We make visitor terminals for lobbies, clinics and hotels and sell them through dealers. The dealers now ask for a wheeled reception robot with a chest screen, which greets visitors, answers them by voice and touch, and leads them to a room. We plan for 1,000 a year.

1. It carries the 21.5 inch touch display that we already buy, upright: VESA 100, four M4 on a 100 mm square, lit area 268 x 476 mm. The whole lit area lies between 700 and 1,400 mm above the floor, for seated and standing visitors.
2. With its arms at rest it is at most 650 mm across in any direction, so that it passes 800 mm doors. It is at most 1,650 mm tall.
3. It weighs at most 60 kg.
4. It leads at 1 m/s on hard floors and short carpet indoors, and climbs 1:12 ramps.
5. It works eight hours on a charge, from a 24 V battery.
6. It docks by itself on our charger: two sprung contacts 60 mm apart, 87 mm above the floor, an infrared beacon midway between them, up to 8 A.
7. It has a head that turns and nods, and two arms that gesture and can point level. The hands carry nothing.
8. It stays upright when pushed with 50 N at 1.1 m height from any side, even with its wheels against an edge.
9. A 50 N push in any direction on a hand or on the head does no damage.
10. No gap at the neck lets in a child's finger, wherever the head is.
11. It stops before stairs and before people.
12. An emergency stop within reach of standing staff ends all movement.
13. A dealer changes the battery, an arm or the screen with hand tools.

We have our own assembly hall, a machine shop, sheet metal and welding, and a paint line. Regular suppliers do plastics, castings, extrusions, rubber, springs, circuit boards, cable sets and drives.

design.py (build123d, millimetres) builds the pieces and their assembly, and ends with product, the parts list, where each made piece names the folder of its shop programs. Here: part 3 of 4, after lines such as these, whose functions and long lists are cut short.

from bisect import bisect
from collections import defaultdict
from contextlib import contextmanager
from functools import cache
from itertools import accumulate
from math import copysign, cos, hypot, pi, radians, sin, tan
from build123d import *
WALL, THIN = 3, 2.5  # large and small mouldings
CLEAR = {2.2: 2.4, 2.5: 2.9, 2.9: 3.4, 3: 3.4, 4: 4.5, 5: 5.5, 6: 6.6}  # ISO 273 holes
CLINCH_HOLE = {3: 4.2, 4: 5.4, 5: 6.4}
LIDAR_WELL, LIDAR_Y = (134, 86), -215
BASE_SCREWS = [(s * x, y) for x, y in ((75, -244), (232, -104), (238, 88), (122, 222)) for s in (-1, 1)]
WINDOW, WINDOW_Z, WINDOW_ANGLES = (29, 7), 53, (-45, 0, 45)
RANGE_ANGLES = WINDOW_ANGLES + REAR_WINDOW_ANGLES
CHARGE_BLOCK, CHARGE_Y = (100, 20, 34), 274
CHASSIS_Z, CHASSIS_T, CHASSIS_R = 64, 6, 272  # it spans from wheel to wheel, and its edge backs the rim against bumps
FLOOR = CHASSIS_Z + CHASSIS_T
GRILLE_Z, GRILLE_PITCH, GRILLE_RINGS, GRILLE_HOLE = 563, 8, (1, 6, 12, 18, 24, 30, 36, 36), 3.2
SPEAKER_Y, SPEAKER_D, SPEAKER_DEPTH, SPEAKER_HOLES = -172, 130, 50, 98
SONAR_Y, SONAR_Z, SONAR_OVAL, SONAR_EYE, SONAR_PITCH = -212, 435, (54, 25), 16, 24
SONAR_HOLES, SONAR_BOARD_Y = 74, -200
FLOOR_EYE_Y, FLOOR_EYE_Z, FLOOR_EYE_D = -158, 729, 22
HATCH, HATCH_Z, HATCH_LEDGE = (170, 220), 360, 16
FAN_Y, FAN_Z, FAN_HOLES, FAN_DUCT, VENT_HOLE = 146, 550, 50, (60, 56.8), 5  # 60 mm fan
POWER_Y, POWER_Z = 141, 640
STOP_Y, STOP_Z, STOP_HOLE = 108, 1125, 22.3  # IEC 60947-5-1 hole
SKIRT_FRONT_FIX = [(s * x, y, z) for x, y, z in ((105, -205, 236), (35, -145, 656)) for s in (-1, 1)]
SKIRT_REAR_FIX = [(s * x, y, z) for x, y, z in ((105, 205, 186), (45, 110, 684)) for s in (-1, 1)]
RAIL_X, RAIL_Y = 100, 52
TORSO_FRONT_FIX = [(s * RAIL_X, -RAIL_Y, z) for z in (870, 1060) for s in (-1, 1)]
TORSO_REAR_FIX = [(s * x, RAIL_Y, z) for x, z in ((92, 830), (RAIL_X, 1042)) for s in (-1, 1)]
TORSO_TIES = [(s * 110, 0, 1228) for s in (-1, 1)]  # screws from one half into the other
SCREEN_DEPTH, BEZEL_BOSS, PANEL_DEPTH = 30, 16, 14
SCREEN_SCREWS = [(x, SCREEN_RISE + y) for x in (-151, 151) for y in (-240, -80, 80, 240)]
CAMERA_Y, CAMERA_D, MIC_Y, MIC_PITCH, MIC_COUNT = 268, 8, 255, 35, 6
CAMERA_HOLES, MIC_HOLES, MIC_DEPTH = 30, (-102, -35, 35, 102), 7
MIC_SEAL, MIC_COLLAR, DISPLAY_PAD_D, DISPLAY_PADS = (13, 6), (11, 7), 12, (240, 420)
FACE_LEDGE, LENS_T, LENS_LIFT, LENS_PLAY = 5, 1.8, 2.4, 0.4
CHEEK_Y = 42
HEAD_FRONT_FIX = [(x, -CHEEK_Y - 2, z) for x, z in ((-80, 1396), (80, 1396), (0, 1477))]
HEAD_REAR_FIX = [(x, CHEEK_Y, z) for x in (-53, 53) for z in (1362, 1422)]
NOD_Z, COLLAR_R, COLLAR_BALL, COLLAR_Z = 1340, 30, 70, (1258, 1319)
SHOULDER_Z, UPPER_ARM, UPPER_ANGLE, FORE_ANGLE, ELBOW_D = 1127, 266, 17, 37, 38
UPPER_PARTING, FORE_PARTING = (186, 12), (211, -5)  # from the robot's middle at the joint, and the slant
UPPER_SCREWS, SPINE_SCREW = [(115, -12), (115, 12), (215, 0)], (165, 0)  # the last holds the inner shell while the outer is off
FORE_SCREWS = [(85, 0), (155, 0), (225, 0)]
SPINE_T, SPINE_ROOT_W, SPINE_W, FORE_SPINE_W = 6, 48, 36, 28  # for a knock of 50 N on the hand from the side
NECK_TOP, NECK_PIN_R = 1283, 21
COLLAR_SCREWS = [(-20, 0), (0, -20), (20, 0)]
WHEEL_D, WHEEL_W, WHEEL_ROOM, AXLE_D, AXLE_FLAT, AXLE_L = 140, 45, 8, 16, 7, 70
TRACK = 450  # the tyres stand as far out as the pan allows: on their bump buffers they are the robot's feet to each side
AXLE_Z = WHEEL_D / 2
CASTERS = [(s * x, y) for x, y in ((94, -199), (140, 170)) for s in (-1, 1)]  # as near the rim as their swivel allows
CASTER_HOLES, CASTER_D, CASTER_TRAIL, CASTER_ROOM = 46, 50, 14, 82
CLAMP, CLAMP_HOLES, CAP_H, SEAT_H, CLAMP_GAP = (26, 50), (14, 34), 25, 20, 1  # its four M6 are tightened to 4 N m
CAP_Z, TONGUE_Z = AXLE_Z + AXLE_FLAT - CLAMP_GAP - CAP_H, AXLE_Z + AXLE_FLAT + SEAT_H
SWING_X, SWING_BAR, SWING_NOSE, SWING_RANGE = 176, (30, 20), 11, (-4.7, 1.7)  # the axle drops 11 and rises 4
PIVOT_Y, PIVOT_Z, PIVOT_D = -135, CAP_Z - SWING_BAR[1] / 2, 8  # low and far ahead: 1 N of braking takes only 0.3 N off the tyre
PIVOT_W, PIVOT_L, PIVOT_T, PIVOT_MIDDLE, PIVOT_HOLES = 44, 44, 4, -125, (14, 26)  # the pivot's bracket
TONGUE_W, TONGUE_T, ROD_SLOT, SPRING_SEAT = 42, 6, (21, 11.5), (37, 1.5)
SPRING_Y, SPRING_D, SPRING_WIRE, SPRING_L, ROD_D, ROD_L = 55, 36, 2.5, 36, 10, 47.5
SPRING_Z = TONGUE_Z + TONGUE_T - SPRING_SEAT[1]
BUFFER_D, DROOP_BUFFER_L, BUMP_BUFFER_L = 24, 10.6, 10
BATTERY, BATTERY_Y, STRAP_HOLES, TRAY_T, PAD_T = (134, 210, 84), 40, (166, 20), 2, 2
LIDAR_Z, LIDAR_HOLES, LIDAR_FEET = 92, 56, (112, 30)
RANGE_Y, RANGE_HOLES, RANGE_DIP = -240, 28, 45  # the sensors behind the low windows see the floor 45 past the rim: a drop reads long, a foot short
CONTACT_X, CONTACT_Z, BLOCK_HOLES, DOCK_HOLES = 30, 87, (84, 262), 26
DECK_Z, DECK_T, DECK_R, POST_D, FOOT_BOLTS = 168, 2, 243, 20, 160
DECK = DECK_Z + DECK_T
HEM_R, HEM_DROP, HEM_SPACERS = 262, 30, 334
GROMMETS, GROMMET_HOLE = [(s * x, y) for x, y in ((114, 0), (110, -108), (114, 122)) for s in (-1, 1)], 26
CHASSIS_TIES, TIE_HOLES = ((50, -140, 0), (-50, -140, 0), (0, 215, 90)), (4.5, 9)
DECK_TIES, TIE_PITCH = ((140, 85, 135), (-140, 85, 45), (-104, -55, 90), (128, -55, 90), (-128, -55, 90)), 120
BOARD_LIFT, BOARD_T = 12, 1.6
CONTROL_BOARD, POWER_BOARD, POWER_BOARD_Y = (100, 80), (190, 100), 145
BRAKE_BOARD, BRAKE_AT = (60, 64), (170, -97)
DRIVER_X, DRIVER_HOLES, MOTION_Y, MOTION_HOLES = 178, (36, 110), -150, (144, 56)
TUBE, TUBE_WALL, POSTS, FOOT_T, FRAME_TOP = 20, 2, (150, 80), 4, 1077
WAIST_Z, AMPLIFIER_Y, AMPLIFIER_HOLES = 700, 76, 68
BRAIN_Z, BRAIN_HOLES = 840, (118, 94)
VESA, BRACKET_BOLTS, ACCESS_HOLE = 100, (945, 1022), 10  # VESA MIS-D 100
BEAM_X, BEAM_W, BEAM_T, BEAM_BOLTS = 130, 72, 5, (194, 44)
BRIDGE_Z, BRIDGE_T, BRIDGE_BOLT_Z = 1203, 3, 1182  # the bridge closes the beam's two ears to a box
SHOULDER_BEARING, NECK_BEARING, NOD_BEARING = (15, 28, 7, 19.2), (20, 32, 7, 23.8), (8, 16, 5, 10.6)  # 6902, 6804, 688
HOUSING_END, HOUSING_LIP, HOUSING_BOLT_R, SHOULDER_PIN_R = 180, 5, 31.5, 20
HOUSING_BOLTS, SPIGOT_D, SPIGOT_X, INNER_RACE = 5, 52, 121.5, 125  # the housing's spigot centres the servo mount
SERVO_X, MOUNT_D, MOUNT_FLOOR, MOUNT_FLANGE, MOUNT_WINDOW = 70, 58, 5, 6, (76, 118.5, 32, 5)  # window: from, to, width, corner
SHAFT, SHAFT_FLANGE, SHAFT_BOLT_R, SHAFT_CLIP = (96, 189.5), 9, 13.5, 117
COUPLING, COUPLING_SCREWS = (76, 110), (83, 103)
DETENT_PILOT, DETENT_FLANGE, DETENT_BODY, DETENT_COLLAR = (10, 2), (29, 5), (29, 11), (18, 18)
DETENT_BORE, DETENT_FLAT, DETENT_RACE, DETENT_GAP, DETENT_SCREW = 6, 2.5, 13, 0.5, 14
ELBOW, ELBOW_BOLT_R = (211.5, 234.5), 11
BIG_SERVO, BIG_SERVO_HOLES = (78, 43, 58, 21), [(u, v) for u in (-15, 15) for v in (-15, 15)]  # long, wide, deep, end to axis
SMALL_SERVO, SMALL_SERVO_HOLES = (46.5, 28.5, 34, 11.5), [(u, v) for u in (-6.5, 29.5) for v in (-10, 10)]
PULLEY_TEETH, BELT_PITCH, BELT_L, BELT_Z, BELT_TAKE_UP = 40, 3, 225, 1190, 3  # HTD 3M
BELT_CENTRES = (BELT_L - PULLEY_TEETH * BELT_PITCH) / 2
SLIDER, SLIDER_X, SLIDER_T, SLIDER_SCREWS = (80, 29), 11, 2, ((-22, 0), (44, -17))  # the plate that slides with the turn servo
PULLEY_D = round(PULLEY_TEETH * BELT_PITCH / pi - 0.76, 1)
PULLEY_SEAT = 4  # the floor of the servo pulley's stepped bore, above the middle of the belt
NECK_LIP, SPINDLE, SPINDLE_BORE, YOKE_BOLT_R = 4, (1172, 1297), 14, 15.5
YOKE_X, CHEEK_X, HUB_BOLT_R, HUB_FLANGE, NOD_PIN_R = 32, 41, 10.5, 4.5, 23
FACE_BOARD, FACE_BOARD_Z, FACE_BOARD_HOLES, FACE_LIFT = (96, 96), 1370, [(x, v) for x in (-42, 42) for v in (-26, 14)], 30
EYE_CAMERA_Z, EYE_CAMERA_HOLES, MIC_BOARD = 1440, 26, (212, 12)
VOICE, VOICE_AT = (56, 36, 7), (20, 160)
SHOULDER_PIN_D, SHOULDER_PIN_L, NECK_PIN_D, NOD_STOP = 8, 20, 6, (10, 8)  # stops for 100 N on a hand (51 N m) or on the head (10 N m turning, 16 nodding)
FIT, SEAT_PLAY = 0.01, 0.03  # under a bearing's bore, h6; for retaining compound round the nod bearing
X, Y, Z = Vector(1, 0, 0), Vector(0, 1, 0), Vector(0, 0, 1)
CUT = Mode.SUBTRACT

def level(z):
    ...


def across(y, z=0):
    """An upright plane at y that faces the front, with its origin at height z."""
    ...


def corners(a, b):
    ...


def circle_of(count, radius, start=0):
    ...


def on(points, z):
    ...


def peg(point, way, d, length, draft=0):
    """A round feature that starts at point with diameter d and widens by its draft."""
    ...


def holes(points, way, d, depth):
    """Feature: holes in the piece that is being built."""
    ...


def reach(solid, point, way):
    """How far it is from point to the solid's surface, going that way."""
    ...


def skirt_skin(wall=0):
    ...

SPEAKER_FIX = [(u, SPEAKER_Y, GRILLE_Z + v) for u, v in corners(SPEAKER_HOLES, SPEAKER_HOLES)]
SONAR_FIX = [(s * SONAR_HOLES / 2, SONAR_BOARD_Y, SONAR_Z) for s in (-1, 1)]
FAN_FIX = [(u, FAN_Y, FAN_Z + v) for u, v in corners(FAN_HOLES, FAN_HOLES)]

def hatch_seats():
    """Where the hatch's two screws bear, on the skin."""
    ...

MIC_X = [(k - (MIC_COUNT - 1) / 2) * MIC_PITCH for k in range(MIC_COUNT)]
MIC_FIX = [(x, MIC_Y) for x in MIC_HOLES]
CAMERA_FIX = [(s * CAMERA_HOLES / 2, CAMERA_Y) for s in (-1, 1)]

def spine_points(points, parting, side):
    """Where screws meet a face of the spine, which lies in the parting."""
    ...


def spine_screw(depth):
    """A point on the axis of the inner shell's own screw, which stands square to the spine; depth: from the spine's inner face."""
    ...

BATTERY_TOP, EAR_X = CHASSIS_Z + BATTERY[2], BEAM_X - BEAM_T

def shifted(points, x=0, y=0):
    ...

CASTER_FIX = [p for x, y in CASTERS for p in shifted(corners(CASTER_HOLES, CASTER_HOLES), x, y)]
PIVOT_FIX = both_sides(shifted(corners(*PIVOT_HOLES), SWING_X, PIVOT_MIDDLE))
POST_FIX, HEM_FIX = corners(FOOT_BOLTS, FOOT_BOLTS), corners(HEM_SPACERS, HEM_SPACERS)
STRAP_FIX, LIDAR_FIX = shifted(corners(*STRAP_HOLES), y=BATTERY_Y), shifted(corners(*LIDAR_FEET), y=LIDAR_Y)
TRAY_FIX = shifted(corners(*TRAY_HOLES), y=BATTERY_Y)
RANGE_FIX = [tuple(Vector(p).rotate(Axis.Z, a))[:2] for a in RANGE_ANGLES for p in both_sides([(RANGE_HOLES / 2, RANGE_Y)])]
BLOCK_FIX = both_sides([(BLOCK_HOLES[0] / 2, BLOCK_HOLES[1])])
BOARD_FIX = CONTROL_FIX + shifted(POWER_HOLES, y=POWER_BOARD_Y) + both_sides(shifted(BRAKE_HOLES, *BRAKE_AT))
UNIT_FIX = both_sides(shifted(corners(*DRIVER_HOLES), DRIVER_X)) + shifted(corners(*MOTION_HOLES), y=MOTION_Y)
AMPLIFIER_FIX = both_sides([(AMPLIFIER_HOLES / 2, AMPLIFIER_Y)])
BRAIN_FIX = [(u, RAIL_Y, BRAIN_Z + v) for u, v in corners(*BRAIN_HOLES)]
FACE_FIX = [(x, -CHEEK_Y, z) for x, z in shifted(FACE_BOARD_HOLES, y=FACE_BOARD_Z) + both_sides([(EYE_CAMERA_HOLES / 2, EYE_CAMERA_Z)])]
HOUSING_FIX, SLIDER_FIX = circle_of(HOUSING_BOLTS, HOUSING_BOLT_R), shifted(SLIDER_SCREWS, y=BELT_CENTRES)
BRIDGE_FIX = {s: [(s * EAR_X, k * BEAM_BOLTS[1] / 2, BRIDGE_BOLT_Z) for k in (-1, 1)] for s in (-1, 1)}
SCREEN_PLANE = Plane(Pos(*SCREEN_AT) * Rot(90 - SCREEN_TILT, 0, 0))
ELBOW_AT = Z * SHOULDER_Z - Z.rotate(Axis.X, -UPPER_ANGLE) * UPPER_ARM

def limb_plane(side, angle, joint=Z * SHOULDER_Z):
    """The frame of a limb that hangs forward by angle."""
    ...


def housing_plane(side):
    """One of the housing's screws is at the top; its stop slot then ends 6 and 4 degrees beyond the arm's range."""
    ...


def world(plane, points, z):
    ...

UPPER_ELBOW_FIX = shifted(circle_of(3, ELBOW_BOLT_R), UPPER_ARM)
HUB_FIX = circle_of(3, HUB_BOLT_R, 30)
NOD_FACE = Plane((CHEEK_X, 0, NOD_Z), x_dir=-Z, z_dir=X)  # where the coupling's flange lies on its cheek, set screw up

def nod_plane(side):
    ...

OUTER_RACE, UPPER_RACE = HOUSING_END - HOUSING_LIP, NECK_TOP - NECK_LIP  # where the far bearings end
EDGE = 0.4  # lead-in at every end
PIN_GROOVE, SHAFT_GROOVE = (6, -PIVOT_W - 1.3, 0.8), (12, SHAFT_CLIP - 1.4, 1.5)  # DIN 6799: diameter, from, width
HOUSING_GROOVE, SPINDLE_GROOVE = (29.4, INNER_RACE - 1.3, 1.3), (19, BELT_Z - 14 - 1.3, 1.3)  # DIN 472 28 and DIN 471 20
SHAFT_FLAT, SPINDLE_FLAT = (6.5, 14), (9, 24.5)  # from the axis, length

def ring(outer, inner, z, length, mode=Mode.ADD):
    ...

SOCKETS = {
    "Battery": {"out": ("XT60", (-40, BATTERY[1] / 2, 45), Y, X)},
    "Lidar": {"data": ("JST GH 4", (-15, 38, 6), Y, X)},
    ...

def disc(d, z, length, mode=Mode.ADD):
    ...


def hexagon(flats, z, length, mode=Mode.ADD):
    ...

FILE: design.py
def make_slip_coupling():
    with BuildPart() as coupling:
        ring(30, 8, COUPLING[0], COUPLING[1] - COUPLING[0])
        disc(SHOULDER_BEARING[0], SHAFT[0] - 1, 20, CUT)
        for flat_x, z, length in ((3.5, COUPLING[0], 19), (SHAFT_FLAT[0], SHAFT[0] - 1, SHAFT_FLAT[1])):  # D bores
            add(Solid.make_box(2, 10, length, Plane((-flat_x - 2, -5, z))))
        ring(32, 26, SHAFT[0] - 3, 3, CUT)
        holes([(0, 0, z) for z in COUPLING_SCREWS], -X, 4, 16)
    return coupling.part


def make_head_coupling_flange():
    """The driven side, with its face at z = 0. Its own bearing on the hub still carries the head or the belt when the detent lets go."""
    with BuildPart() as flange:
        ring(DETENT_FLANGE[0], DETENT_BORE + 2 * DETENT_GAP, 0, DETENT_FLANGE[1])
        ring(DETENT_PILOT[0] - FIT, DETENT_BORE + 2 * DETENT_GAP, -DETENT_PILOT[1], DETENT_PILOT[1])
        chamfer(flange.edges().group_by(Axis.Z)[0], EDGE)
        disc(DETENT_RACE, 2 * DETENT_GAP, DETENT_FLANGE[1], CUT)
        holes(on(HUB_FIX, 0), Z, 3, DETENT_FLANGE[1])
    return flange.part


def make_head_coupling_hub():
    """The side on the servo's shaft, with the balls, their disc springs and the nut that sets them."""
    with BuildPart() as hub:
        for d, start, end in ((DETENT_RACE, 2 * DETENT_GAP, DETENT_BODY[1]), (DETENT_BODY[0], DETENT_FLANGE[1] + DETENT_GAP, DETENT_BODY[1]),
                              (DETENT_COLLAR[0], DETENT_BODY[1], DETENT_COLLAR[1])):
            disc(d, start, end - start)
        d_bore(DETENT_BORE, DETENT_FLAT, 0, DETENT_COLLAR[1])
        add(peg((0, 0, 2 * DETENT_GAP), Z, DETENT_BORE + 2 * EDGE, 1, -45), mode=CUT)  # lead-in
        holes([(0, 0, DETENT_SCREW)], -X, 4, DETENT_COLLAR[0])
    return hub.part


def d_bore(d, flat_x, z, length):
    """Feature: a bore for a shaft whose flat looks toward -x."""
    add(peg((0, 0, z), Z, d, length).split(Plane.YZ.offset(-flat_x)), mode=CUT)


def pulley(flange_z):
    """Feature: the toothed wheel and its one flange."""
    disc(PULLEY_D, -6, 12)
    holes(on(circle_of(PULLEY_TEETH, PULLEY_D / 2 - 0.3), -6), Z, 1.8, 12)
    disc(PULLEY_D + 5, flange_z, 1)


def make_spindle_pulley():
    with BuildPart() as wheel:
        pulley(5)
        disc(32, -14, 8)
        d_bore(NECK_BEARING[0], SPINDLE_FLAT[0], -14, 20)
        holes([(0, 0, -10)], -X, 4, 32)
    return wheel.part


def make_servo_pulley():
    """It is screwed to the coupling's flange, which lies inside it under the belt, and it does not touch the servo's shaft."""
    with BuildPart() as wheel:
        pulley(-6)
        holes([(0, 0, PULLEY_SEAT)], -Z, DETENT_FLANGE[0] + 2 * DETENT_GAP, DETENT_BODY[1])
        holes([(0, 0, PULLEY_SEAT)], Z, *DETENT_PILOT)
        holes(on(HUB_FIX, PULLEY_SEAT), Z, CLEAR[3], DETENT_PILOT[1])
    return wheel.part


def make_neck_belt():
    with BuildPart() as belt:
        with BuildSketch():
            SlotCenterPoint((0, BELT_CENTRES / 2), (0, 0), PULLEY_D + 2.6)
            SlotCenterPoint((0, BELT_CENTRES / 2), (0, 0), PULLEY_D, mode=CUT)
        extrude(amount=4.5, both=True)
    return belt.part


def make_grommet():
    with BuildPart() as grommet:
        disc(GROMMET_HOLE + 5, DECK_T, 2)
        disc(GROMMET_HOLE, 0, DECK_T)
        add(peg((0, 0, 0), -Z, GROMMET_HOLE + 2, 2, -30))  # the coned lip that is pushed through
        disc(GROMMET_HOLE - 5, -2, DECK_T + 4, CUT)
    return grommet.part


# ---- Standard parts ----

HEADS = {"ISO4762": {4: (7, 4, 3), 5: (8.5, 5, 4), 6: (10, 6, 5)},
         "ISO7380": {3: (5.7, 1.65, 2), 4: (7.6, 2.2, 2.5), 5: (9.5, 2.75, 3), 6: (10.5, 3.3, 4)},
         "TAPPING": {2.2: (4.2, 1.8, 1.5), 2.9: (5.5, 2.4, 2)}}  # across, high, key


def make_screw(kind, size, length):
    wide, high, key = HEADS[kind][size]
    with BuildPart() as screw:
        disc(wide, 0, high)
        fillet(screw.edges().group_by(Axis.Z)[-1], high * (0.1 if kind == "ISO4762" else 0.65))
        disc(size, -length, length)
        hexagon(key, high * 0.45, high, CUT)
    return screw.part


def make_set_screw():
    with BuildPart() as screw:
        disc(4, -5, 5)
        hexagon(2, -2, 2, CUT)
    return screw.part


def make_nut(size, flats, high):
    with BuildPart() as nut:
        hexagon(flats, 0, high)
        disc(size, 0, high, CUT)
    return nut.part


def make_sleeve(outer, inner, z, length):
    """A bearing's ring, an insert or a standoff."""
    with BuildPart() as sleeve:
        ring(outer, inner, z, length)
    return sleeve.part


def make_inner_ring(bore, outside, width, race):
    return make_sleeve(race, bore, 0, width)


def make_outer_ring(bore, outside, width, race):
    return make_sleeve(outside, race + 0.1, 0, width)


def make_clinch_nut(size, wide, high):
    with BuildPart() as nut:
        ring(wide, size, 0, high)
        ring(CLINCH_HOLE[size], size, -0.9, 0.9)
    return nut.part


def make_dowel(d, length):
    with BuildPart() as dowel:
        disc(d, 0, length)
        chamfer(dowel.edges().filter_by(GeomType.CIRCLE), d / 10)
    return dowel.part


def make_clip(groove, outside, thick):
    with BuildPart() as clip:
        ring(outside, groove, 0, thick)
        Box(outside, groove * 0.85, 10, align=(Align.MIN, Align.CENTER, Align.CENTER), mode=CUT)
    return clip.part


def make_circlip(groove, free_edge, lugs):
    """DIN 471 or 472, as it sits in its groove; free_edge and lugs are the diameters that its band and its eyes reach."""
    with BuildPart() as clip:
        ring(max(groove, free_edge), min(groove, free_edge), 0, 1.2)
        eyes = on([circle_of(1, (groove + lugs) / 4, s * 20)[0] for s in (-1, 1)], 0)
        add([peg(p, Z, abs(groove - lugs) / 2 - 0.2, 1.2) for p in eyes])
        holes(eyes, Z, 2, 1.2)
        Box(groove, 3, 10, align=(Align.MIN, Align.CENTER, Align.CENTER), mode=CUT)
    return clip.part


# ---- Where every copy goes, in the order of assembly ----

places, bodies, joins, order = defaultdict(list), defaultdict(list), [], []
benches = [order]  # the robot, and the groups that are being built aside
HERE = [Location()]
SIDES = {1: "left", -1: "right"}


def at(points, way=Z):
    return [Plane(p, z_dir=way).location for p in points]


def place(piece, spots, link="base"):
    """Adds copies of the piece to a link, and gives their names."""
    names = [f"{piece}-{len(places[piece]) + k + 1}" for k in range(len(spots))]
    places[piece] += [s.location if isinstance(s, Plane) else s for s in spots]
    bodies[link] += names
    return names


def step(names, way=Z, travel=60, **more):
    benches[-1].append({"put": names, **(more or {"from": way, "travel": travel})} if benches[-1] else {"put": names})
    return names


def put(piece, spots=HERE, way=Z, travel=60, link="base", **more):
    return step(place(piece, spots, link), way, travel, **more)


def join(names, other, how):
    joins.extend([name, other, how] for name in names)
    return names


def screw(kind, points, way, link="base", lift=0, **more):
    """Screws whose heads bear lift beyond points, and face that way."""
    return put(kind, at([Vector(p) + way * lift for p in points], way), way, float(kind.split("x")[-1]) + 2, link, **more)


def press(kind, points, way, into, link="base", lift=0, come=1):
    """Clinch nuts, standoffs and inserts."""
    return join(put(kind, at([Vector(p) + way * lift for p in points], way), way * come, 30 if come < 0 else 8, link), into[0], "press")


def bearing(name, spot, way, travel, outer, inner):
    return step(place(f"{name} outer ring", [spot], outer) + place(f"{name} inner ring", [spot], inner), way, travel)


@contextmanager
def aside(name, way=Z, travel=200, **more):
    benches.append([])
    yield
    order.append({"group": name, "steps": benches.pop()})
    step(["@" + name], way, travel, **more)


def fit_wheel(s):
    swing, wheel, x = f"{SIDES[s]} swing arm", f"{SIDES[s]} wheel", s * SWING_X
    hub, clamp = Plane((s * TRACK / 2, 0, AXLE_Z), x_dir=Z, z_dir=X * s), shifted(corners(*CLAMP_HOLES), x)
    put("Pivot bracket", [Pos(x, PIVOT_MIDDLE, 0)], -Z)
    screw("Button screw M5x12", on([p for p in PIVOT_FIX if p[0] * s > 0], CHASSIS_Z), -Z, lift=PIVOT_T)
    rod = put("Spring rod", [Pos(x, SPRING_Y, FLOOR)])
    screw("Cap screw M5x16", [(x, SPRING_Y, CHASSIS_Z)], -Z)
    join(put("Droop buffer", [Pos(x, SPRING_Y, FLOOR)]), rod[0], "press")
    with aside(swing, -Z, 40):
        arm = put("Swing arm", [Pos(x, 0, 0)], link=swing)
        for k in (-1, 1):
            join(put("Pivot bush", at([(x + k * SWING_BAR[0] / 2, PIVOT_Y, PIVOT_Z)], X * k), X * k, link=swing), arm[0], "press")
    pin = Plane((x + s * PIVOT_W / 2, PIVOT_Y, PIVOT_Z), x_dir=Z, z_dir=X * s)
    put("Pivot pin", [pin], X * s)
    put("E-clip 6", [pin.offset(PIN_GROOVE[1] + 0.05)], -Z, 20)
    with aside(f"{SIDES[s]} drive"):
        step(place("Hub motor stator", [hub], swing) + place("Hub motor rotor", [hub], wheel) + place("Tyre", [hub], wheel))
        put("Axle cap", [Pos(x, 0, AXLE_Z)], -Z, link=swing)
        put("Axle seat", [Pos(x, 0, AXLE_Z + AXLE_FLAT)], link=swing)
        put("Spring tongue", [Pos(x, 0, 0)], link=swing)
        screw("Cap screw M6x40", on(clamp, TONGUE_Z), Z, swing, TONGUE_T)
    screw("Button screw M6x30", on(clamp, CAP_Z), -Z, swing, SWING_BAR[1])
    join(put("Bump buffer", [Pos(x, SPRING_Y, FLOOR + ROD_L - BUMP_BUFFER_L)]), rod[0], "press")
    put("Wheel spring", [Pos(x, SPRING_Y, SPRING_Z)])
    put("Spring cap", [Pos(x, SPRING_Y, SPRING_Z + SPRING_L)])
    screw("Cap screw M5x30", [(x, SPRING_Y, SPRING_Z + SPRING_L + 3)], Z)


def fit_caster(number, x, y):
    step(place("Caster plate", [Pos(x, y, 0)]) + place("Caster fork", [Pos(x, y, 0)], f"caster {number}")
         + place("Caster wheel", at([(x, y + CASTER_TRAIL, CASTER_D / 2)], X), f"caster wheel {number}"), -Z)


def fit_base():
    press("Clinch nut M5", on(CASTER_FIX + PIVOT_FIX, FLOOR), Z, put("Chassis"))
    for s in SIDES:
        fit_wheel(s)
    for number, (x, y) in enumerate(CASTERS, 1):
        fit_caster(number, x, y)
    screw("Button screw M5x12", on(CASTER_FIX, CHASSIS_Z), -Z, lift=2.5)
    put("Range sensor", [Rot(0, 0, a) * Pos(0, RANGE_Y, CHASSIS_Z) for a in RANGE_ANGLES], -Z)
    screw("Button screw M3x6", on(RANGE_FIX, CHASSIS_Z), -Z, lift=2)
    with aside("battery strap"):
        strap = put("Battery strap", [Pos(0, BATTERY_Y, 0)])
        join(put("Battery pad", [Pos(0, BATTERY_Y, BATTERY_TOP - 1)], -Z, 90), strap[0], "glue")
    screw("Button screw M4x6", on(STRAP_FIX, FLOOR), Z, lift=2)
    with aside("charging block"):
        inner = CHARGE_Y - CHARGE_BLOCK[1]
        put("Charging block")
        put("Charging contact", at([(s * CONTACT_X, CHARGE_Y, CONTACT_Z) for s in SIDES], Y), Y)
        for gap in (0, 5.7):  # a ring lug lies between the two nuts
            put("Nut M5", at([(s * CONTACT_X, inner - gap, CONTACT_Z) for s in SIDES], -Y), -Y, 20)
        put("Docking receiver", [across(inner, CONTACT_Z)], -Y)
        screw("Tapping screw 2.9x9.5", [(s * DOCK_HOLES / 2, inner, CONTACT_Z) for s in SIDES], -Y, lift=2)
    screw("Button screw M4x14", on(BLOCK_FIX, CHASSIS_Z), -Z)
    put("Deck post", at(on(POST_FIX, FLOOR)))
    screw("Cap screw M6x16", on(POST_FIX, CHASSIS_Z), -Z)
    with aside("front base cover", -Y, 300):  # it slides on with the lidar standing in its well
        press("Clinch nut M4", on(LIDAR_FIX, FLOOR), Z, put("Lidar bracket", [Pos(0, LIDAR_Y, 0)]), lift=2)
        put("Lidar", [Pos(0, LIDAR_Y, LIDAR_Z)])
        screw("Button screw M3x6", on(shifted(corners(LIDAR_HOLES, LIDAR_HOLES), y=LIDAR_Y), LIDAR_Z), -Z, lift=2)
        press("Insert M4", on(BASE_SCREWS[:4], FLOOR), -Z, put("Front base cover"))
    screw("Button screw M4x10", on(LIDAR_FIX, CHASSIS_Z), -Z)
    with aside("rear base cover", Y, 300):
        press("Insert M4", on(BASE_SCREWS[4:], FLOOR), -Z, put("Rear base cover"))
    put("Front base pan", way=-Z, travel=90)
    put("Rear base pan", way=-Z, travel=90)
    for a in RANGE_ANGLES:
        join(put("Low window", [Rot(0, 0, a)], -Y.rotate(Axis.Z, a), 20), f"{'Front' if a in WINDOW_ANGLES else 'Rear'} base pan-1", "glue")
    screw("Cap screw M4x16", on(BASE_SCREWS, CHASSIS_Z), -Z, lift=THIN)


def fit_deck():
    with aside("deck"):
        deck = put("Deck")
        press("Clinch nut M4", on(UNIT_FIX, DECK_Z), -Z, deck)
        press("Clinch nut M4", SKIRT_REAR_FIX[:2], -Y, deck, lift=DECK_T)
        press("Standoff M3x12", on(BOARD_FIX, DECK_Z), Z, deck, come=-1)
        put("Grommet", at(on(GROMMETS, DECK_Z)), Z, 15)
        put("Hem spacer", at(on(HEM_FIX, DECK_Z - HEM_DROP)), -Z)
        screw("Button screw M4x8", on(HEM_FIX, DECK), Z)
        put("Hem ring", way=-Z)
        screw("Button screw M4x8", on(HEM_FIX, DECK_Z - HEM_DROP), -Z, lift=WALL)
    put("Control board", [Pos(0, 0, DECK_Z + BOARD_LIFT)])
    put("Power board", [Pos(0, POWER_BOARD_Y, DECK_Z + BOARD_LIFT)])
    put("Brake board", [Pos(s * BRAKE_AT[0], BRAKE_AT[1], DECK_Z + BOARD_LIFT) for s in SIDES])
    screw("Button screw M3x6", on(BOARD_FIX, DECK_Z + BOARD_LIFT), Z, lift=BOARD_T)
    put("Wheel driver", [Pos(s * DRIVER_X, 0, DECK) for s in SIDES])
    put("Motion computer", [Pos(0, MOTION_Y, DECK)])
    screw("Button screw M4x8", on(UNIT_FIX, DECK), Z, lift=2)


def fit_frame():
    with aside("frame"):  # MIG fillet welds, in a jig
        foot = put("Frame foot")
        front = put("Front post", [Pos(x, y) * Rot(0, 0, 180 * (x < 0)) for x, y in corners(*POSTS)[:2]])
        rear = put("Rear post", at(on(corners(*POSTS)[2:], 0)))
        waist, top = put("Waist plate", travel=450), put("Frame top")
        rails = put("Shell rail", [across(2 - RAIL_Y, z) for _, _, z in TORSO_FRONT_FIX[::2]], -Y)
        back_rail, plate = put("Shell rail", [across(RAIL_Y, TORSO_REAR_FIX[2][2])], Y), put("Computer plate", way=Y)
        for posts, pieces in ((front + rear, foot + waist + top), (front, rails), (rear, back_rail + plate)):
            for piece in pieces:
                join(posts, piece, "weld")
        press("Clinch nut M5", on(corners(*BEAM_BOLTS), FRAME_TOP), -Z, top, lift=FOOT_T)
        press("Clinch nut M4", SKIRT_REAR_FIX[2:], -Y, waist, lift=2)
        press("Clinch nut M3", on(AMPLIFIER_FIX, WAIST_Z), -Z, waist, lift=2)
        press("Clinch nut M4", TORSO_REAR_FIX[:2], -Y, plate, lift=2)
        press("Clinch nut M3", BRAIN_FIX, -Y, plate, lift=2)
        press("Clinch nut M4", TORSO_REAR_FIX[2:], -Y, back_rail, lift=2)
    screw("Cap screw M6x16", on(POST_FIX, DECK + FOOT_T), Z)
    put("Amplifier", [Pos(0, AMPLIFIER_Y, WAIST_Z)])
    screw("Button screw M3x6", on(AMPLIFIER_FIX, WAIST_Z), Z, lift=2)
    put("Interaction computer", [Plane((0, RAIL_Y, BRAIN_Z), x_dir=-X, z_dir=Y)], Y)
    screw("Button screw M3x6", BRAIN_FIX, Y, lift=2)
    bolts = {s: [Vector(s * POSTS[0] / 2, -POSTS[1] / 2, z) for z in BRACKET_BOLTS] for s in SIDES}
    with aside("screen bracket", -Y):
        bracket = put("Screen bracket", [SCREEN_PLANE])
        for s in SIDES:
            press("Clinch nut M5", bolts[s], X * -s, bracket, lift=TUBE / 2 + 2)
    for s in SIDES:
        screw("Button screw M5x8", bolts[s], X * s, lift=TUBE_WALL - TUBE / 2, path=[X * (30 * s)])


def fit_shoulders():
    put("Shoulder beam")
    screw("Cap screw M5x12", on(corners(*BEAM_BOLTS), FRAME_TOP + BEAM_T), Z)
    for s, side in SIDES.items():
        arm, limb, plane, out = f"{side} arm", limb_plane(s, UPPER_ANGLE), housing_plane(s), X * s
        servo = Plane((s * SERVO_X, 0, SHOULDER_Z), x_dir=Y, z_dir=out)
        with aside(f"{side} shoulder drive", Z, 120):
            step(place("Shoulder servo", [servo]) + place("Shoulder servo output", [limb.offset(SERVO_X)], arm))
            put("Servo mount", [limb_plane(s, 180)], out)
            screw("Button screw M4x10", world(servo, BIG_SERVO_HOLES, MOUNT_FLOOR), out, path=[out * 65])
            put("Slip coupling", [limb], out, link=arm)
            screw("Set screw M4x5", world(limb, [(-3.5, 0)], COUPLING_SCREWS[0]), -limb.x_dir, arm, 5)
        # A cartridge, built standing on its shaft's flange: every ring drops over the shaft, and both clips go on in the open.
        # For service it comes out whole, after its five screws and the coupling's set screw
        with aside(f"{side} shoulder", out, 80):
            shaft = put("Shoulder shaft", [limb], link=arm)
            pin = world(limb, [(SHOULDER_PIN_R, 0)], SHAFT[1] + SPINE_T - SHOULDER_PIN_L)
            join(put("Dowel 8x20", at(pin, out), out, link=arm), shaft[0], "press")
            with aside(f"{side} shoulder housing", -out, 100):
                put("Shoulder housing", [plane])
                bearing("Shoulder bearing", plane.offset(OUTER_RACE - 7), -out, 70, "base", arm)
            put("Shoulder inner sleeve", [plane], -out, 90, arm)
            put("Shoulder sleeve", [plane], -out, 90)
            bearing("Shoulder bearing", plane.offset(INNER_RACE), -out, 50, "base", arm)
            put("Circlip 28", [plane.offset(INNER_RACE - 1.2)], -out, 40)
            put("Shoulder spacer", [limb], -out, 40, arm)
            put("E-clip 12", [limb_plane(s, 0).offset(SHAFT_GROOVE[1])], Z, 45, arm)
        screw("Cap screw M4x16", world(plane, HOUSING_FIX, BEAM_X + 5), out)
        screw("Set screw M4x5", world(limb, [(-SHAFT_FLAT[0], 0)], COUPLING_SCREWS[1]), -limb.x_dir, arm, 5)


def head_coupling(face, link):
    """Hub and flange turn as one up to 3 N m. A harder push frees the head from its servo and runs it to its stop."""
    step(place("Head coupling hub", [face], link) + place("Head coupling flange", [face], link), face.z_dir)

def fit_neck():
    with aside("neck bridge"):
        put("Neck housing")
        bearing("Neck bearing", level(UPPER_RACE - 7), -Z, 90, "base", "neck")
        put("Neck sleeve", way=-Z, travel=90)
        put("Neck inner sleeve", way=-Z, travel=90, link="neck")
        bearing("Neck bearing", level(BRIDGE_Z), -Z, 20, "base", "neck")
        with aside("bridge sheet", -Z, 60):
            bridge = put("Neck bridge")
            press("Clinch nut M4", on(circle_of(4, HOUSING_BOLT_R, 45) + SLIDER_FIX, BRIDGE_Z), -Z, bridge, lift=BRIDGE_T)
            for s in SIDES:
                press("Clinch nut M5", BRIDGE_FIX[s], X * -s, bridge, lift=BRIDGE_T)
        screw("Cap screw M4x10", on(circle_of(4, HOUSING_BOLT_R, 45), BRIDGE_Z + 5), Z)
        turn = Plane((0, BELT_CENTRES, BRIDGE_Z + SLIDER_T), x_dir=X, z_dir=-Z)
        with aside("turn servo", Z, 40):
            put("Servo plate", [Pos(0, BELT_CENTRES, 0)])
            step(place("Neck servo", [turn]) + place("Neck servo output", [turn.location * Rot(0, 0, 90)], "turn pulley"), Z, 32)
            screw("Button screw M3x8", world(turn, SMALL_SERVO_HOLES, SLIDER_T), -Z)
        screw("Cap screw M4x10", on(SLIDER_FIX, BRIDGE_Z + SLIDER_T), Z)  # slackened and done up again to tension the belt
        put("Neck collar")
        screw("Button screw M3x8", on(COLLAR_SCREWS, NECK_TOP + THIN), Z)
        with aside("neck spindle", Z, 160):
            spindle = put("Neck spindle", [Rot(0, 0, 90)], link="neck")
            join(put("Dowel 6x18", [Pos(0, NECK_PIN_R, SPINDLE[1] - 18)], link="neck"), spindle[0], "press")
        put("Neck spacer", way=-Z, link="neck")
        put("Spindle pulley", [Pos(0, 0, BELT_Z) * Rot(0, 0, 90)], -Z, link="neck")
        put("Circlip 20", [Pos(0, 0, SPINDLE_GROOVE[1] + 0.05) * Rot(0, 0, -90)], -Z, 20, "neck")
        screw("Set screw M4x5", [(0, -SPINDLE_FLAT[0], BELT_Z - 10)], -Y, "neck", 5)
        put("Neck belt", [Pos(0, 0, BELT_Z)], -Z)
        face = Plane((0, BELT_CENTRES, BELT_Z + PULLEY_SEAT), x_dir=-Y, z_dir=-Z)
        with aside("turn coupling", -Z, 60):
            head_coupling(face, "turn pulley")
            put("Servo pulley", [Pos(0, BELT_CENTRES, BELT_Z) * Rot(0, 0, 90)], link="turn pulley")
            screw("Thread lock screw M3x6", world(face, HUB_FIX, -DETENT_PILOT[1]), Z, "turn pulley")
        screw("Set screw M4x5", world(face, [(-DETENT_FLAT, 0)], DETENT_SCREW), Y, "turn pulley", 5)
    for s in SIDES:
        screw("Cap screw M5x12", BRIDGE_FIX[s], X * s, lift=BEAM_T)


def fit_head_carrier():
    yoke = put("Neck yoke", link="neck")
    screw("Cap screw M4x10", on(circle_of(4, YOKE_BOLT_R, 45), SPINDLE[1] + 3), Z, "neck")
    servo = Plane((YOKE_X, 0, NOD_Z), x_dir=Y, z_dir=X)
    step(place("Neck servo", [servo], "neck") + place("Neck servo output", [servo.location * Rot(0, 0, -90)], "head"), path=[X * -29, Z * 60])
    screw("Button screw M3x8", world(servo, SMALL_SERVO_HOLES, 3), X, "neck")
    join(bearing("Nod bearing", nod_plane(-1).offset(YOKE_X), -X, 12, "neck", "head")[:1], yoke[0], "glue")  # retaining compound
    for s in SIDES:
        rear = [p for p in HEAD_REAR_FIX if p[0] * s > 0]
        with aside(f"{SIDES[s]} cheek", X * s, 60):
            cheek = put("Head cheek", [Rot(0, 0, 90 - 90 * s)], link="head")
            press("Clinch nut M3", rear, -Y, cheek, "head", 2)
            press("Clinch nut M3", [(x, -y, z) for x, y, z in rear], Y, cheek, "head", 2)
            if s < 0:
                press("Clinch nut M3", world(nod_plane(s), HUB_FIX, CHEEK_X), X, cheek, "head", 2)
                stop = [(2 - CHEEK_X, NOD_PIN_R, NOD_Z)]
                press("Clinch nut M5", stop, -X, cheek, "head", 2)
                put("Nod stop", at(stop, X), X, link="head")
                screw("Button screw M5x12", stop, X, "head", NOD_STOP[1])
                put("Nod pin", [nod_plane(s)], -X, link="head")
                screw("Button screw M3x8", world(nod_plane(s), HUB_FIX, CHEEK_X + HUB_FLANGE), -X, "head")
            else:
                head_coupling(NOD_FACE, "head")
                screw("Thread lock screw M3x6", world(NOD_FACE, HUB_FIX, -DETENT_PILOT[1]), -X, "head")
    screw("Set screw M4x5", world(NOD_FACE, [(-DETENT_FLAT, 0)], DETENT_SCREW), Z, "head", 5)
    with aside("face", -Y, 80):
        press("Standoff M3x30", FACE_FIX, -Y, put("Face plate", link="head"), "head", come=-1)
        put("Face board", [across(-CHEEK_Y - FACE_LIFT, FACE_BOARD_Z)], -Y, link="head")
        put("Face camera", [across(-CHEEK_Y - FACE_LIFT, EYE_CAMERA_Z)], -Y, link="head")
        put("Face lens", way=-Y, link="head")
        screw("Button screw M3x10", FACE_FIX[:4], -Y, "head", FACE_LIFT + BOARD_T + LENS_LIFT + LENS_T)
        screw("Button screw M3x6", FACE_FIX[4:], -Y, "head", FACE_LIFT + BOARD_T)
    screw("Button screw M3x6", [(x, -y, z) for x, y, z in HEAD_REAR_FIX], -Y, "head", 2)


def fit_skirt():
    with aside("front skirt", -Y, 350):
        press("Insert M4", SKIRT_FRONT_FIX, Y, put("Front skirt"))
        with aside("speaker", Y, 60):
            speaker = put("Speaker", [-across(SPEAKER_Y, GRILLE_Z)])
            join(put("Speaker gasket", [across(SPEAKER_Y, GRILLE_Z)], -Y), speaker[0], "glue")
        screw("Tapping screw 2.9x9.5", SPEAKER_FIX, Y, lift=3)
        put("Sonar", [-across(SONAR_BOARD_Y, SONAR_Z)], Y)
        screw("Tapping screw 2.9x9.5", SONAR_FIX, Y, lift=2)
        put("Floor sensor", [across(FLOOR_EYE_Y, FLOOR_EYE_Z)], -Y)
        put("Panel nut M16", [-across(FLOOR_EYE_Y + THIN, FLOOR_EYE_Z)], Y)
    screw("Button screw M4x8", SKIRT_FRONT_FIX, Y, lift=2)
    for s, name in SIDES.items():  # it slides into the front skirt's notches, and the rear skirt's close over it
        with aside(f"{name} side", Y, 450):
            strip = put(f"Seam strip {name}")
            join(put(f"Side panel {name}", way=X * s), strip[0], "glue")
    with aside("rear skirt", Y, 350):
        press("Insert M3", hatch_seats(), Y, put("Rear skirt"), lift=-5)
        put("Fan", [across(FAN_Y, FAN_Z)], -Y)
        screw("Tapping screw 2.9x9.5", FAN_FIX, -Y, lift=3)
        put("Power button", [-across(POWER_Y, POWER_Z)], Y)
        put("Panel nut M16", [across(POWER_Y - THIN, POWER_Z)], -Y)
    screw("Button screw M4x8", SKIRT_REAR_FIX, Y, lift=THIN)
    put("Service hatch", way=Y)
    screw("Button screw M3x10", hatch_seats(), Y)


def fit_arm(s):
    arm, upper, fore, out = f"{SIDES[s]} arm", limb_plane(s, UPPER_ANGLE), limb_plane(s, FORE_ANGLE, ELBOW_AT), X * s
    in_upper = upper.from_local_coords
    with aside(arm, out, 120):
        put("Upper arm spine", [upper], link=arm)
        put("Elbow boss", [limb_plane(s, UPPER_ANGLE, ELBOW_AT)], -out, link=arm)
        screw("Button screw M4x14", world(upper, UPPER_ELBOW_FIX, ELBOW[1] + SPINE_T), out, arm)
        put("Upper arm inner", [upper], -out, link=arm)
        screw("Button screw M3x8", [in_upper(spine_screw(0))], in_upper(spine_screw(-1)) - in_upper(spine_screw(0)), arm, THIN)
        put("Forearm outer", [fore], -out, link=arm)
        put("Forearm spine", [fore], -out, link=arm)
        screw("Button screw M4x14", world(upper, UPPER_ELBOW_FIX, ELBOW[0] - SPINE_T), -out, arm)
        put("Forearm inner", [fore], -out, link=arm)
        screw("Tapping screw 2.9x16", [fore.from_local_coords(p) for p in spine_points(FORE_SCREWS, FORE_PARTING, -1)], -out, arm, THIN)
    screw("Cap screw M4x12", world(upper, circle_of(4, SHAFT_BOLT_R, 45), SHAFT[1] + SPINE_T), out, arm)
    put("Upper arm outer", [upper], out, link=arm)  # with the arm swung forward, a driver of any length reaches its screws
    screw("Tapping screw 2.9x16", [in_upper(p) for p in spine_points(UPPER_SCREWS, UPPER_PARTING, -1)], -out, arm, THIN,
          path=[out * -35, Y * 300])


def fit_torso_and_screen():
    with aside("front torso", -Y, 350):
        press("Insert M4", TORSO_FRONT_FIX + TORSO_TIES, Y, put("Front torso"))
    screw("Button screw M4x8", TORSO_FRONT_FIX, Y, lift=2)
    screen, back = SCREEN_PLANE.location, -SCREEN_PLANE.z_dir
    with aside("screen", -back, 150):
        press("Insert M3", world(SCREEN_PLANE, SCREEN_SCREWS, -BEZEL_BOSS), back, put("Screen bezel", [screen]))
        join(put("Microphone seal", [screen * Pos(x, MIC_Y, -MIC_DEPTH - 1) for x in MIC_X], back), "Screen bezel-1", "glue")
        put("Microphone strip", [screen * Pos(0, MIC_Y, -MIC_DEPTH) * Rot(0, 180, 0)], back)
        put("Screen camera", [screen * Pos(0, CAMERA_Y, -MIC_DEPTH)], back)
        screw("Tapping screw 2.2x6.5", world(SCREEN_PLANE, MIC_FIX + CAMERA_FIX, -MIC_DEPTH), back, lift=BOARD_T)
        put("Touch display", [screen], back)
        join(put("Display pad", at(world(SCREEN_PLANE, corners(*DISPLAY_PADS), -PANEL_DEPTH), back), back), "Touch display-1", "glue")
        join(put("Voice processor", [screen * Pos(*VOICE_AT, -PANEL_DEPTH)], back), "Touch display-1", "glue")
        put("Screen back", [screen], back)
        screw("Button screw M3x8", world(SCREEN_PLANE, SCREEN_SCREWS, -BEZEL_BOSS), back, lift=THIN)
    screw("Button screw M4x10", world(SCREEN_PLANE, corners(VESA, VESA), -SCREEN_DEPTH), back, lift=2)
    put("Aerial", at([(s * 55, RAIL_Y + 20, BRAIN_Z + 40) for s in SIDES]), Z, 15)
    with aside("rear torso", Y, 200):
        stop = -across(STOP_Y, STOP_Z)
        put("Rear torso")
        step(place("Stop button body", [stop]) + place("Stop button head", [stop]), Y)
        put("Panel nut M22", [across(STOP_Y - THIN, STOP_Z)], -Y)
    screw("Button screw M4x8", TORSO_REAR_FIX + TORSO_TIES, Y, lift=THIN)


def fit_head_shells():
    with aside("front head", -Y, 150):
        press("Insert M3", HEAD_FRONT_FIX, Y, put("Front head", link="head"), "head")
        join(put("Face window", way=-Y, link="head"), "Front head-1", "glue")
    screw("Button screw M3x6", HEAD_FRONT_FIX, Y, "head", 2)
    put("Rear head", way=Y, travel=120, link="head")
    screw("Button screw M3x8", HEAD_REAR_FIX, Y, "head", THIN)


def fit_battery():
    with aside("battery", -Z, 160):  # last, and from below: with the robot on a stand, four screws change it
        put("Battery tray", [Pos(0, BATTERY_Y, 0)])
        put("Battery", [Pos(0, BATTERY_Y, CHASSIS_Z)])
    screw("Button screw M4x6", on(TRAY_FIX, CHASSIS_Z), -Z, lift=TRAY_T)


def copies(piece, shape):
    return [spot * shape for spot in places[piece]]


# ---- Wiring ----

SERVO_BUS, USB = "VSERVO_{} GND SERVO_A SERVO_B", "+5V USB_DM USB_DP GND"
WHEEL_BUS, PHASES = "WHEEL_A WHEEL_B GND ALARM STOP", "PHASE_1 PHASE_2 PHASE_3"
BOARD_LINK = "+5V GND SERVO_A SERVO_B STOP ENABLE RUN HOLD KEY BATTERY_SENSE DRIVE_SENSE DOCKED CHARGE_SENSE PRECHARGE"
FRAME_BOLTED = "Cap screw M6x16-8"  # the deck is wired after the frame's last bolt, as its wires arch over the frame's foot
SIGNAL_COLOURS = ("orange", "white", "green", "yellow", "blue", "grey", "violet") * 2


def plug(copy, socket):
    piece, number = copy.rsplit("-", 1)
    frame, (by, point, out, row) = Plane(places[piece][int(number) - 1]), SOCKETS[piece][socket]
    turned_as = lambda way: frame.from_local_coords(way) - frame.origin
    return {"on": copy, "by": by, "at": frame.from_local_coords(point), "out": turned_as(out), "row": turned_as(row), "keyed": "label"}


def header(board, ref, number=1):
    return {"board": f"{board}-{number}", "ref": ref, "keyed": "label"}


def tie(copy, point, along=Z):
    return {"tie": copy, "at": point, "along": along}


def plate_tie(copy, place, z):
    return tie(copy, (*place[:2], z), X.rotate(Axis.Z, place[2]))


def post_tie(number, side, z):
    """A tie round one of the frame's four posts; side: from its face to the middle of the bundle."""
    post = Vector(*corners(*POSTS)[number], z)
    return tie(f"{'Rear' if number > 1 else 'Front'} post-{number % 2 + 1}", post + side + side.normalized() * (TUBE / 2))


def breakout(point, along):
    return {"at": point, "along": along}


def leads(a, b, nets, size, amps=0.1, first=(1, 1)):
    """Wires from pin to pin, in order; amps is for supply and return."""
    found = []
    for k, net in enumerate(nets.split()):
        colour = "black" if net == "GND" else "red" if net[0] in "+V" else SIGNAL_COLOURS[k]
        found.append([net, f"{a}.{first[0] + k}", f"{b}.{first[1] + k}", f"{size} {colour}",
                      amps if colour in ("black", "red") or "GND" not in nets else 0.05])
    return found


def ready_made(kind, d):
    return {"kind": kind, "d": d, "from": "a", "to": "b", "amps": 0.4}


def usb_cable(a, b, nets):
    """Two supply cores and a twisted 90 ohm pair under a screen, which is joined to GND in the computer's plug."""
    cores = [[net, str(k), str(k), colour, amps] for k, net, colour, amps
             in zip(range(1, 5), nets.split(), ("red", "white", "green", "black"), (0.3, 0.05, 0.05, 0.3))]
    return {"kind": "4x0.08 screened robot cable for USB 2.0", "d": 3, "from": a, "to": b, "cores": cores}


def servo_branch(a, b, branch):
    """Two supply wires, and a twisted pair for the bus."""
    nets, first = SERVO_BUS.format(branch).split(), 4 * branch - 3
    cores = [[nets[k], str(first + k), str(1 + k), SIGNAL_COLOURS[k], 0.05] for k in (2, 3)]
    return [*leads(a, b, " ".join(nets[:2]), "AWG22", 2.3, (first, 1)),
            {"kind": "2x0.14 twisted pair cable", "d": 3.5, "from": a, "to": b, "cores": cores}]


def harness(name, after, runs, wires, **spots):
    """wires: single wires and cables."""
    holds = {key: spot for key, spot in spots.items() if "along" in spot}
    found = {"name": name, "after": after, "ends": {key: spot for key, spot in spots.items() if key not in holds}, "holds": holds, "runs": runs}
    for wire in wires:
        found.setdefault("cables" if isinstance(wire, dict) else "wires", []).append(wire)
    return found


def covered(cover, *via):
    return {"via": list(via), "cover": cover}


def post_ties(number, side, low, count):
    return {f"t{k + 1}": post_tie(number, side, low + k * TIE_PITCH) for k in range(count)}


def up_the_post(first, last):
    """The stretch of a run from one of these ties to another."""
    return [entry for k in range(first, last + 1) for entry in (TIE_PITCH + 2, f"t{k}")][1:]


def drive_harnesses(s, k):
    side, driver, last = SIDES[s].capitalize(), f"Wheel driver-{k}", FRAME_BOLTED
    brake = lambda ref: header("Brake board", ref, k)
    return [
        harness(f"{side} driver supply", last,
                [covered("twisted", "a", 210, (s * 40, 122, 240), (s * 100, 106, 228), "t"), covered("twisted", "t", 115, (s * 172, 62, 225), "b"),
                 ["coil", 115 if s > 0 else 190, (s * 100, 108, 215), "t"], ["t", 275, (s * 195, 70, 190), (s * 212, 0, 180), (s * 200, -60, 212), "brake"]],
                leads("a", "b", "GND VDRIVE", "AWG16 silicone", 4.2) + leads("coil", "brake", "COIL RUN_LOW", "AWG24"),
                a=header("Power board", f"J{k + 1}"), b=plug(driver, "power"), coil=header("Power board", f"J{k + 9}"), brake=brake("J3"),
                t=plate_tie("Deck-1", DECK_TIES[k - 1], DECK + 3.6)),
        harness(f"{side} driver bus", last, [covered("twisted", "a", 175, (s * 60, 15, 218), (s * 160, 15, 226), "b")],
                leads("a", "b", WHEEL_BUS, "AWG26"), a=header("Control board", f"J{k + 1}"), b=plug(driver, "bus")),
        harness(f"{side} phase link", last, [["a", 80, "b"]], leads("a", "b", PHASES, "AWG20 silicone", 4.2), a=plug(driver, "phases"), b=brake("J2")),
        harness(f"{side} motor lead", last,
                [covered("braid", "m", 205, (s * 127, 0, 85), (s * 112, 10, 125), (s * 112, 2, 169), (s * 120, -20, 188), "t"),
                 ["t", 105 if s > 0 else 140, (s * 132, -100, 215), "a"], ["t", 165, (s * 130, -78, 200), (s * 160, -35, 236), "b"]],
                leads("m", "a", PHASES, "AWG20 silicone", 4.2)
                + leads("m", "b", "+5V GND HALL_1 HALL_2 HALL_3 TRACK_A TRACK_B", "AWG28 silicone", first=(4, 1)),
                m={"on": f"Hub motor stator-{k}", "by": "lead", "at": (s * (TRACK / 2 - AXLE_L), 0, AXLE_Z), "out": X * -s, "pitch": 0.6},
                a=brake("J1"), b=plug(driver, "sensors"), t=plate_tie("Deck-1", DECK_TIES[k + 2], DECK + 3.2)),
    ]


def base_harnesses():
    last, computer, lug_y = FRAME_BOLTED, "Motion computer-1", CHARGE_Y - CHARGE_BLOCK[1] - 4.7
    lugs = {name: {"on": f"Charging contact-{k}", "by": "ring M5", "at": (s * CONTACT_X, lug_y, CONTACT_Z), "out": Z, "row": -Y}
            for k, (name, s) in enumerate((("plus", 1), ("minus", -1)), 1)}
    return [
        *drive_harnesses(1, 1), *drive_harnesses(-1, 2),
        harness("Battery lead", last, [["a", 350, (-70, 205, 118), (-112, 130, 145), (-116, 124, 190), (-110, 126, 245), "b"]],
                leads("a", "b", "GND VBAT", "AWG12 silicone", 13), a=plug("Battery-1", "out"), b=header("Power board", "J1")),
        harness("Charging lead", "@charging block",
                [["plus", 80, (24, 238, 112), "t"], ["minus", 80, (-24, 238, 112), "t"], ["eye", 33, "t"],
                 ["s4", 110, (50, 232, 92), "t"], ["s5", 110, (-50, 232, 92), "t"],
                 covered("braid", "t", 235, (60, 165, 110), (112, 126, 145), (114, 122, 175), "y"),
                 ["y", 295, (90, 160, 260), (-50, 175, 255), "a"], covered("braid", "y", 225, (90, 100, 255), (5, 50, 230), "b")],
                [["VDOCK", "plus.1", "a.2", "AWG18 silicone red", 8], ["GND", "minus.1", "a.1", "AWG18 silicone black", 8],
                 *leads("eye", "b", "+5V GND DOCK", "AWG26"),
                 *(wire for k in (4, 5) for wire in leads(f"s{k}", "b", f"+5V GND RANGE{k}", "AWG26", first=(1, 3 * k - 8)))],
                **{f"s{k}": plug(f"Range sensor-{k}", "out") for k in (4, 5)},
                **lugs, eye=plug("Docking receiver-1", "out"), a={**header("Power board", "J4"), "after": last},
                b={**header("Control board", "J5"), "after": last},
                t=plate_tie("Chassis-1", CHASSIS_TIES[2], FLOOR + 3.6), y=breakout((114, 122, 205), Z)),
        harness("Range sensors", "Deck post-2",
                [["s1", 145, (-140, -160, 92), "t2", 103, "t1"], ["s2", 150, (0, -200, 80), (10, -150, 78), "t1"],
                 ["s3", 150, (140, -160, 92), "t1"],
                 covered("braid", "t1", 95, "t3", 240, (110, -108, 170), (85, -85, 225), (35, -45, 222), "a")],
                [wire for k in (1, 2, 3) for wire in leads("a", f"s{k}", f"+5V GND RANGE{k}", "AWG26", first=(3 * k - 2, 1))],
                **{f"s{k}": plug(f"Range sensor-{k}", "out") for k in (1, 2, 3)}, a={**header("Control board", "J4"), "after": last},
                **{f"t{k}": plate_tie("Chassis-1", CHASSIS_TIES[k - 1], FLOOR + 2.4) for k in (1, 2)}, t3=tie("Deck post-2", (89, -89, 118))),
        harness("Lidar lead", "@front base cover",
                [covered("twisted", "a", 300, (-30, -135, 104), (-108, -110, 145), (-110, -108, 190), (-75, -116, 236), "b")],
                leads("a", "b", "+5V GND DATA COMMAND", "AWG26", 0.5), a=plug("Lidar-1", "data"), b={**plug(computer, "lidar"), "after": last}),
        harness("Board link", last, [["a", 115, (45, 70, 222), "b"]], leads("a", "b", BOARD_LINK, "AWG26", 0.4),
                a=header("Power board", "J5"), b=header("Control board", "J1")),
        harness("Motion computer supply", last,
                [covered("twisted", "a", 310, (-25, 170, 228), (-90, 85, 216), (-98, 0, 195), "t", 150, (-70, -98, 215), (-35, -115, 234), "b")],
                leads("a", "b", "+12V_A GND", "AWG20", 0.9),
                a=header("Power board", "J8"), b=plug(computer, "power"), t=plate_tie("Deck-1", DECK_TIES[2], DECK + 2)),
        harness("Serial link", last, [["a", 150, (30, -60, 234), "b"]], leads("a", "b", "TX>RX RX>TX GND", "AWG26"),
                a=header("Control board", "J6"), b=plug(computer, "serial")),
    ]


def servo_lead(name, after, a, b, branch, *way):
    return harness(name, after, [covered("twisted", "a", *way, "b")], leads("a", "b", SERVO_BUS.format(branch), "AWG24 silicone", 1.2),
                   a=plug(a, "on"), b=plug(b, "in"))


def body_harnesses():
    brain, display, neck = "Interaction computer-1", "Touch display-1", "@neck bridge"
    inline, taped = {"by": "JST SM 4", "at": (-45, 150, HATCH_Z + 40), "row": X}, Vector(-40, 0, 478)
    return [
        harness("Supply riser", brain,  # it is tied up the bare frame; only its display plug waits for the screen
                [covered("braid", "a", 180, (70, 130, 245), *up_the_post(1, 4), 110, (72, 68, 700), "y"),
                 ["y", 80, (35, 82, 755), "amplifier"], ["y", 75, "computer"],
                 ["y", 210, (50, 35, 778), (62, -20, 815), "t5", 215, (45, -34, 940), (-10, -60, 978), "display"]],
                leads("a", "computer", "+12V_A GND", "AWG20", 1) + leads("a", "display", "+12V_B GND", "AWG20", 1.5, (3, 1))
                + leads("a", "amplifier", "+12V_B GND", "AWG20", 0.9, (5, 1)),
                a=header("Power board", "J7"), computer=plug(brain, "power"), amplifier=plug("Amplifier-1", "power"),
                display={**plug(display, "power"), "after": "@screen"},
                **post_ties(3, Y * 3.3, 280, 4), t5=post_tie(1, X * -2, 895), y=breakout((60, 70, 738), Z)),
        harness("Servo riser", neck,
                [covered("braid", "a", 120, (80, 85, 225), *up_the_post(1, 4), 165, (102, 40, 700), "t5", 147, "t6", 155, (92, 56, 980), (70, 70, 1030), "y"),
                 ["y", 200, (72, 80, 1140), (72, 70, 1200), "neck"], ["y", 160, (0, 84, 1090), (-50, 86, 1105), "shoulder"], ["y", 110, (15, 66, 1098), "stop"]],
                servo_branch("a", "neck", 1) + servo_branch("a", "shoulder", 2) + leads("a", "stop", "VSTOP COIL STOP GND", "AWG22", 0.15, (9, 1)),
                a=header("Power board", "J6"), neck=plug("Neck servo-1", "in"), shoulder=plug("Shoulder servo-2", "in"),
                stop=plug("Stop button body-1", "out"),
                **post_ties(3, X * 4.7, 265, 4), t5=post_tie(3, X * 4.7, 780), t6=post_tie(3, X * 4.7, 925), y=breakout((52, 72, 1060), Z)),
        servo_lead("Left shoulder lead", neck, "Neck servo-1", "Shoulder servo-1", 1, 160, (62, 58, 1224), (64, 80, 1190), (42, 82, 1150)),
        harness("Network lead", brain, [["a", 280, (10, -70, 280), *up_the_post(1, 3), 160, (-42, 36, 700), "b"]], [ready_made("Cat6 cable", 4)],
                a=plug("Motion computer-1", "net"), b=plug(brain, "net"), **post_ties(2, X * 2.2, 400, 3)),
        harness("Sound lead", brain, [covered("twisted", "a", 85, "b")], leads("a", "b", "SOUND_P SOUND_N GND", "AWG26"),
                a=plug(brain, "sound"), b=plug("Amplifier-1", "in")),
        harness("Speaker lead", "@front skirt", [covered("twisted", "a", 150, (20, -80, 575), "t", 205, (30, 0, 700), (0, 50, 745), "b")],
                leads("a", "b", "SPEAKER_P SPEAKER_N", "AWG24", 1.6), a=plug("Speaker-1", "in"), b=plug("Amplifier-1", "out"), t=post_tie(1, X * -1.5, 640)),
        harness("Skirt sensors", "@front skirt",
                [["a", 105, *up_the_post(1, 2), 190, (-30, -120, 440), "sonar"], [*up_the_post(2, 4), 195, (-40, -36, 700), (-15, -80, 735), "floor"]],
                leads("a", "sonar", "+5V GND PING ECHO", "AWG26") + leads("a", "floor", "+5V GND PRESENCE FLOOR", "AWG26", first=(5, 1)),
                a=header("Control board", "J7"), sonar=plug("Sonar-1", "out"), floor=plug("Floor sensor-1", "out"), **post_ties(0, X * 1.8, 280, 4)),
        # The rear skirt is wired on the bench; its plug pair lies behind the hatch
        harness("Rear skirt feed", FRAME_BOLTED, [covered("braid", "a", 220, (-30, 140, 250), "t", 160, (-66, 80, 335), "b")],
                leads("a", "b", "+12V_FAN GND BUTTON GND", "AWG26"), a=header("Power board", "J9"), t=post_tie(2, Y * 1.8, 290),
                b={**inline, "out": -Z, "mates": "Fan and button.a"}),
        harness("Fan and button", "@rear skirt", [["a", 80, "t"], ["t", 75, "fan"], ["t", 225, (-45, 135, 550), (-30, 100, 610), "button"]],
                leads("a", "fan", "+12V_FAN GND", "AWG26") + leads("a", "button", "BUTTON GND", "AWG26", first=(3, 1)),
                a={**inline, "out": Z, "mates": "Rear skirt feed.b"}, fan={"on": "Fan-1", "by": "lead", "at": (0, FAN_Y - 8, FAN_Z - 30), "out": -Z},
                button=plug("Power button-1", "out"),
                t={"by": "tape", "on": "Rear skirt-1", "at": taped + Y * (reach(skirt_skin(WALL), taped, Y) - 1.5), "along": (0, -0.2, 1)}),
        harness("Video lead", "@screen", [["a", 225, (0, 20, 975), "b"]], [ready_made("HDMI cable", 4)],
                a=plug(brain, "video"), b=plug(display, "video")),
        harness("Touch lead", "@screen", [["a", 240, (27, 20, 975), "b"]], [ready_made("USB cable", 3.5)],
                a=plug(brain, "touch"), b=plug(display, "touch")),
    ]


def head_harnesses():
    brain, display = "Interaction computer-1", "Touch display-1"
    in_screen = SCREEN_PLANE.from_local_coords
    tape = {"by": "tape", "on": display, "at": in_screen((-30, 160, -PANEL_DEPTH - 1.4)), "along": SCREEN_PLANE.y_dir}
    return [
        harness("Screen camera lead", display, [covered("twisted", "a", 135, in_screen((-25, 255, -21)), "t", 100, "b")],
                leads("a", "b", USB, "AWG28", 0.3), a=plug("Screen camera-1", "out"), b=plug(display, "camera"), t=tape),
        harness("Microphone lead", "Voice processor-1", [["a", 80, in_screen((8, 235, -21)), "b"]],
                leads("a", "b", "DATA1 +3V3 GND DATA2 CLOCK GND DATA3", "AWG28"),
                a=header("Microphone strip", "J1"), b=plug("Voice processor-1", "microphones")),
        harness("Voice lead", "Voice processor-1", [covered("twisted", "a", 80, "b")], leads("a", "b", USB, "AWG28", 0.2),
                a=plug("Voice processor-1", "out"), b=plug(display, "voice")),
        servo_lead("Nod servo lead", "@face", "Shoulder servo-2", "Neck servo-2", 2, 350, (-34, 80, 1150), (-12, 40, 1156), (0, 3.5, SPINDLE[0]),
                   (0, 3.5, SPINDLE[1]), (8, 25, 1316), (18, 52, 1326)),
        # Both cables twist in the spindle's bore, pass the nod axis, and are tied again on the head's cheek
        harness("Head leads", "@face",
                [["lamps", 140, (-32, 60, 935), "t1"], ["picture", 130, "t1"],
                 ["t1", 495, (-20, 8, 1075), (0, -2, 1125), (0, -2, SPINDLE[0]), (-1, -2, SPINDLE[1]), (-14, 0, NOD_Z), (-22, 28, 1395), "t2"],
                 ["t2", 95, (-20, -30, 1392), "face"], ["t2", 85, (-4, -34, 1438), "camera"]],
                [usb_cable("lamps", "face", USB), usb_cable("picture", "camera", "VCAMERA CAMERA_DM CAMERA_DP GND")],
                lamps=plug(brain, "face"), picture=plug(brain, "camera"), face=header("Face board", "J1"), camera=plug("Face camera-1", "out"),
                t1=post_tie(2, X * 3, 1000), t2=tie("Head cheek-2", (5 - CHEEK_X, 0, NOD_Z + 86), Y)),
    ]


def harnesses():
    return base_harnesses() + body_harnesses() + head_harnesses()


# ---- The list of pieces ----

WHITE, POWDER, ZINC, ALLOY = "#f1f0ee paint", "dark grey paint", "zinc steel", "aluminium"
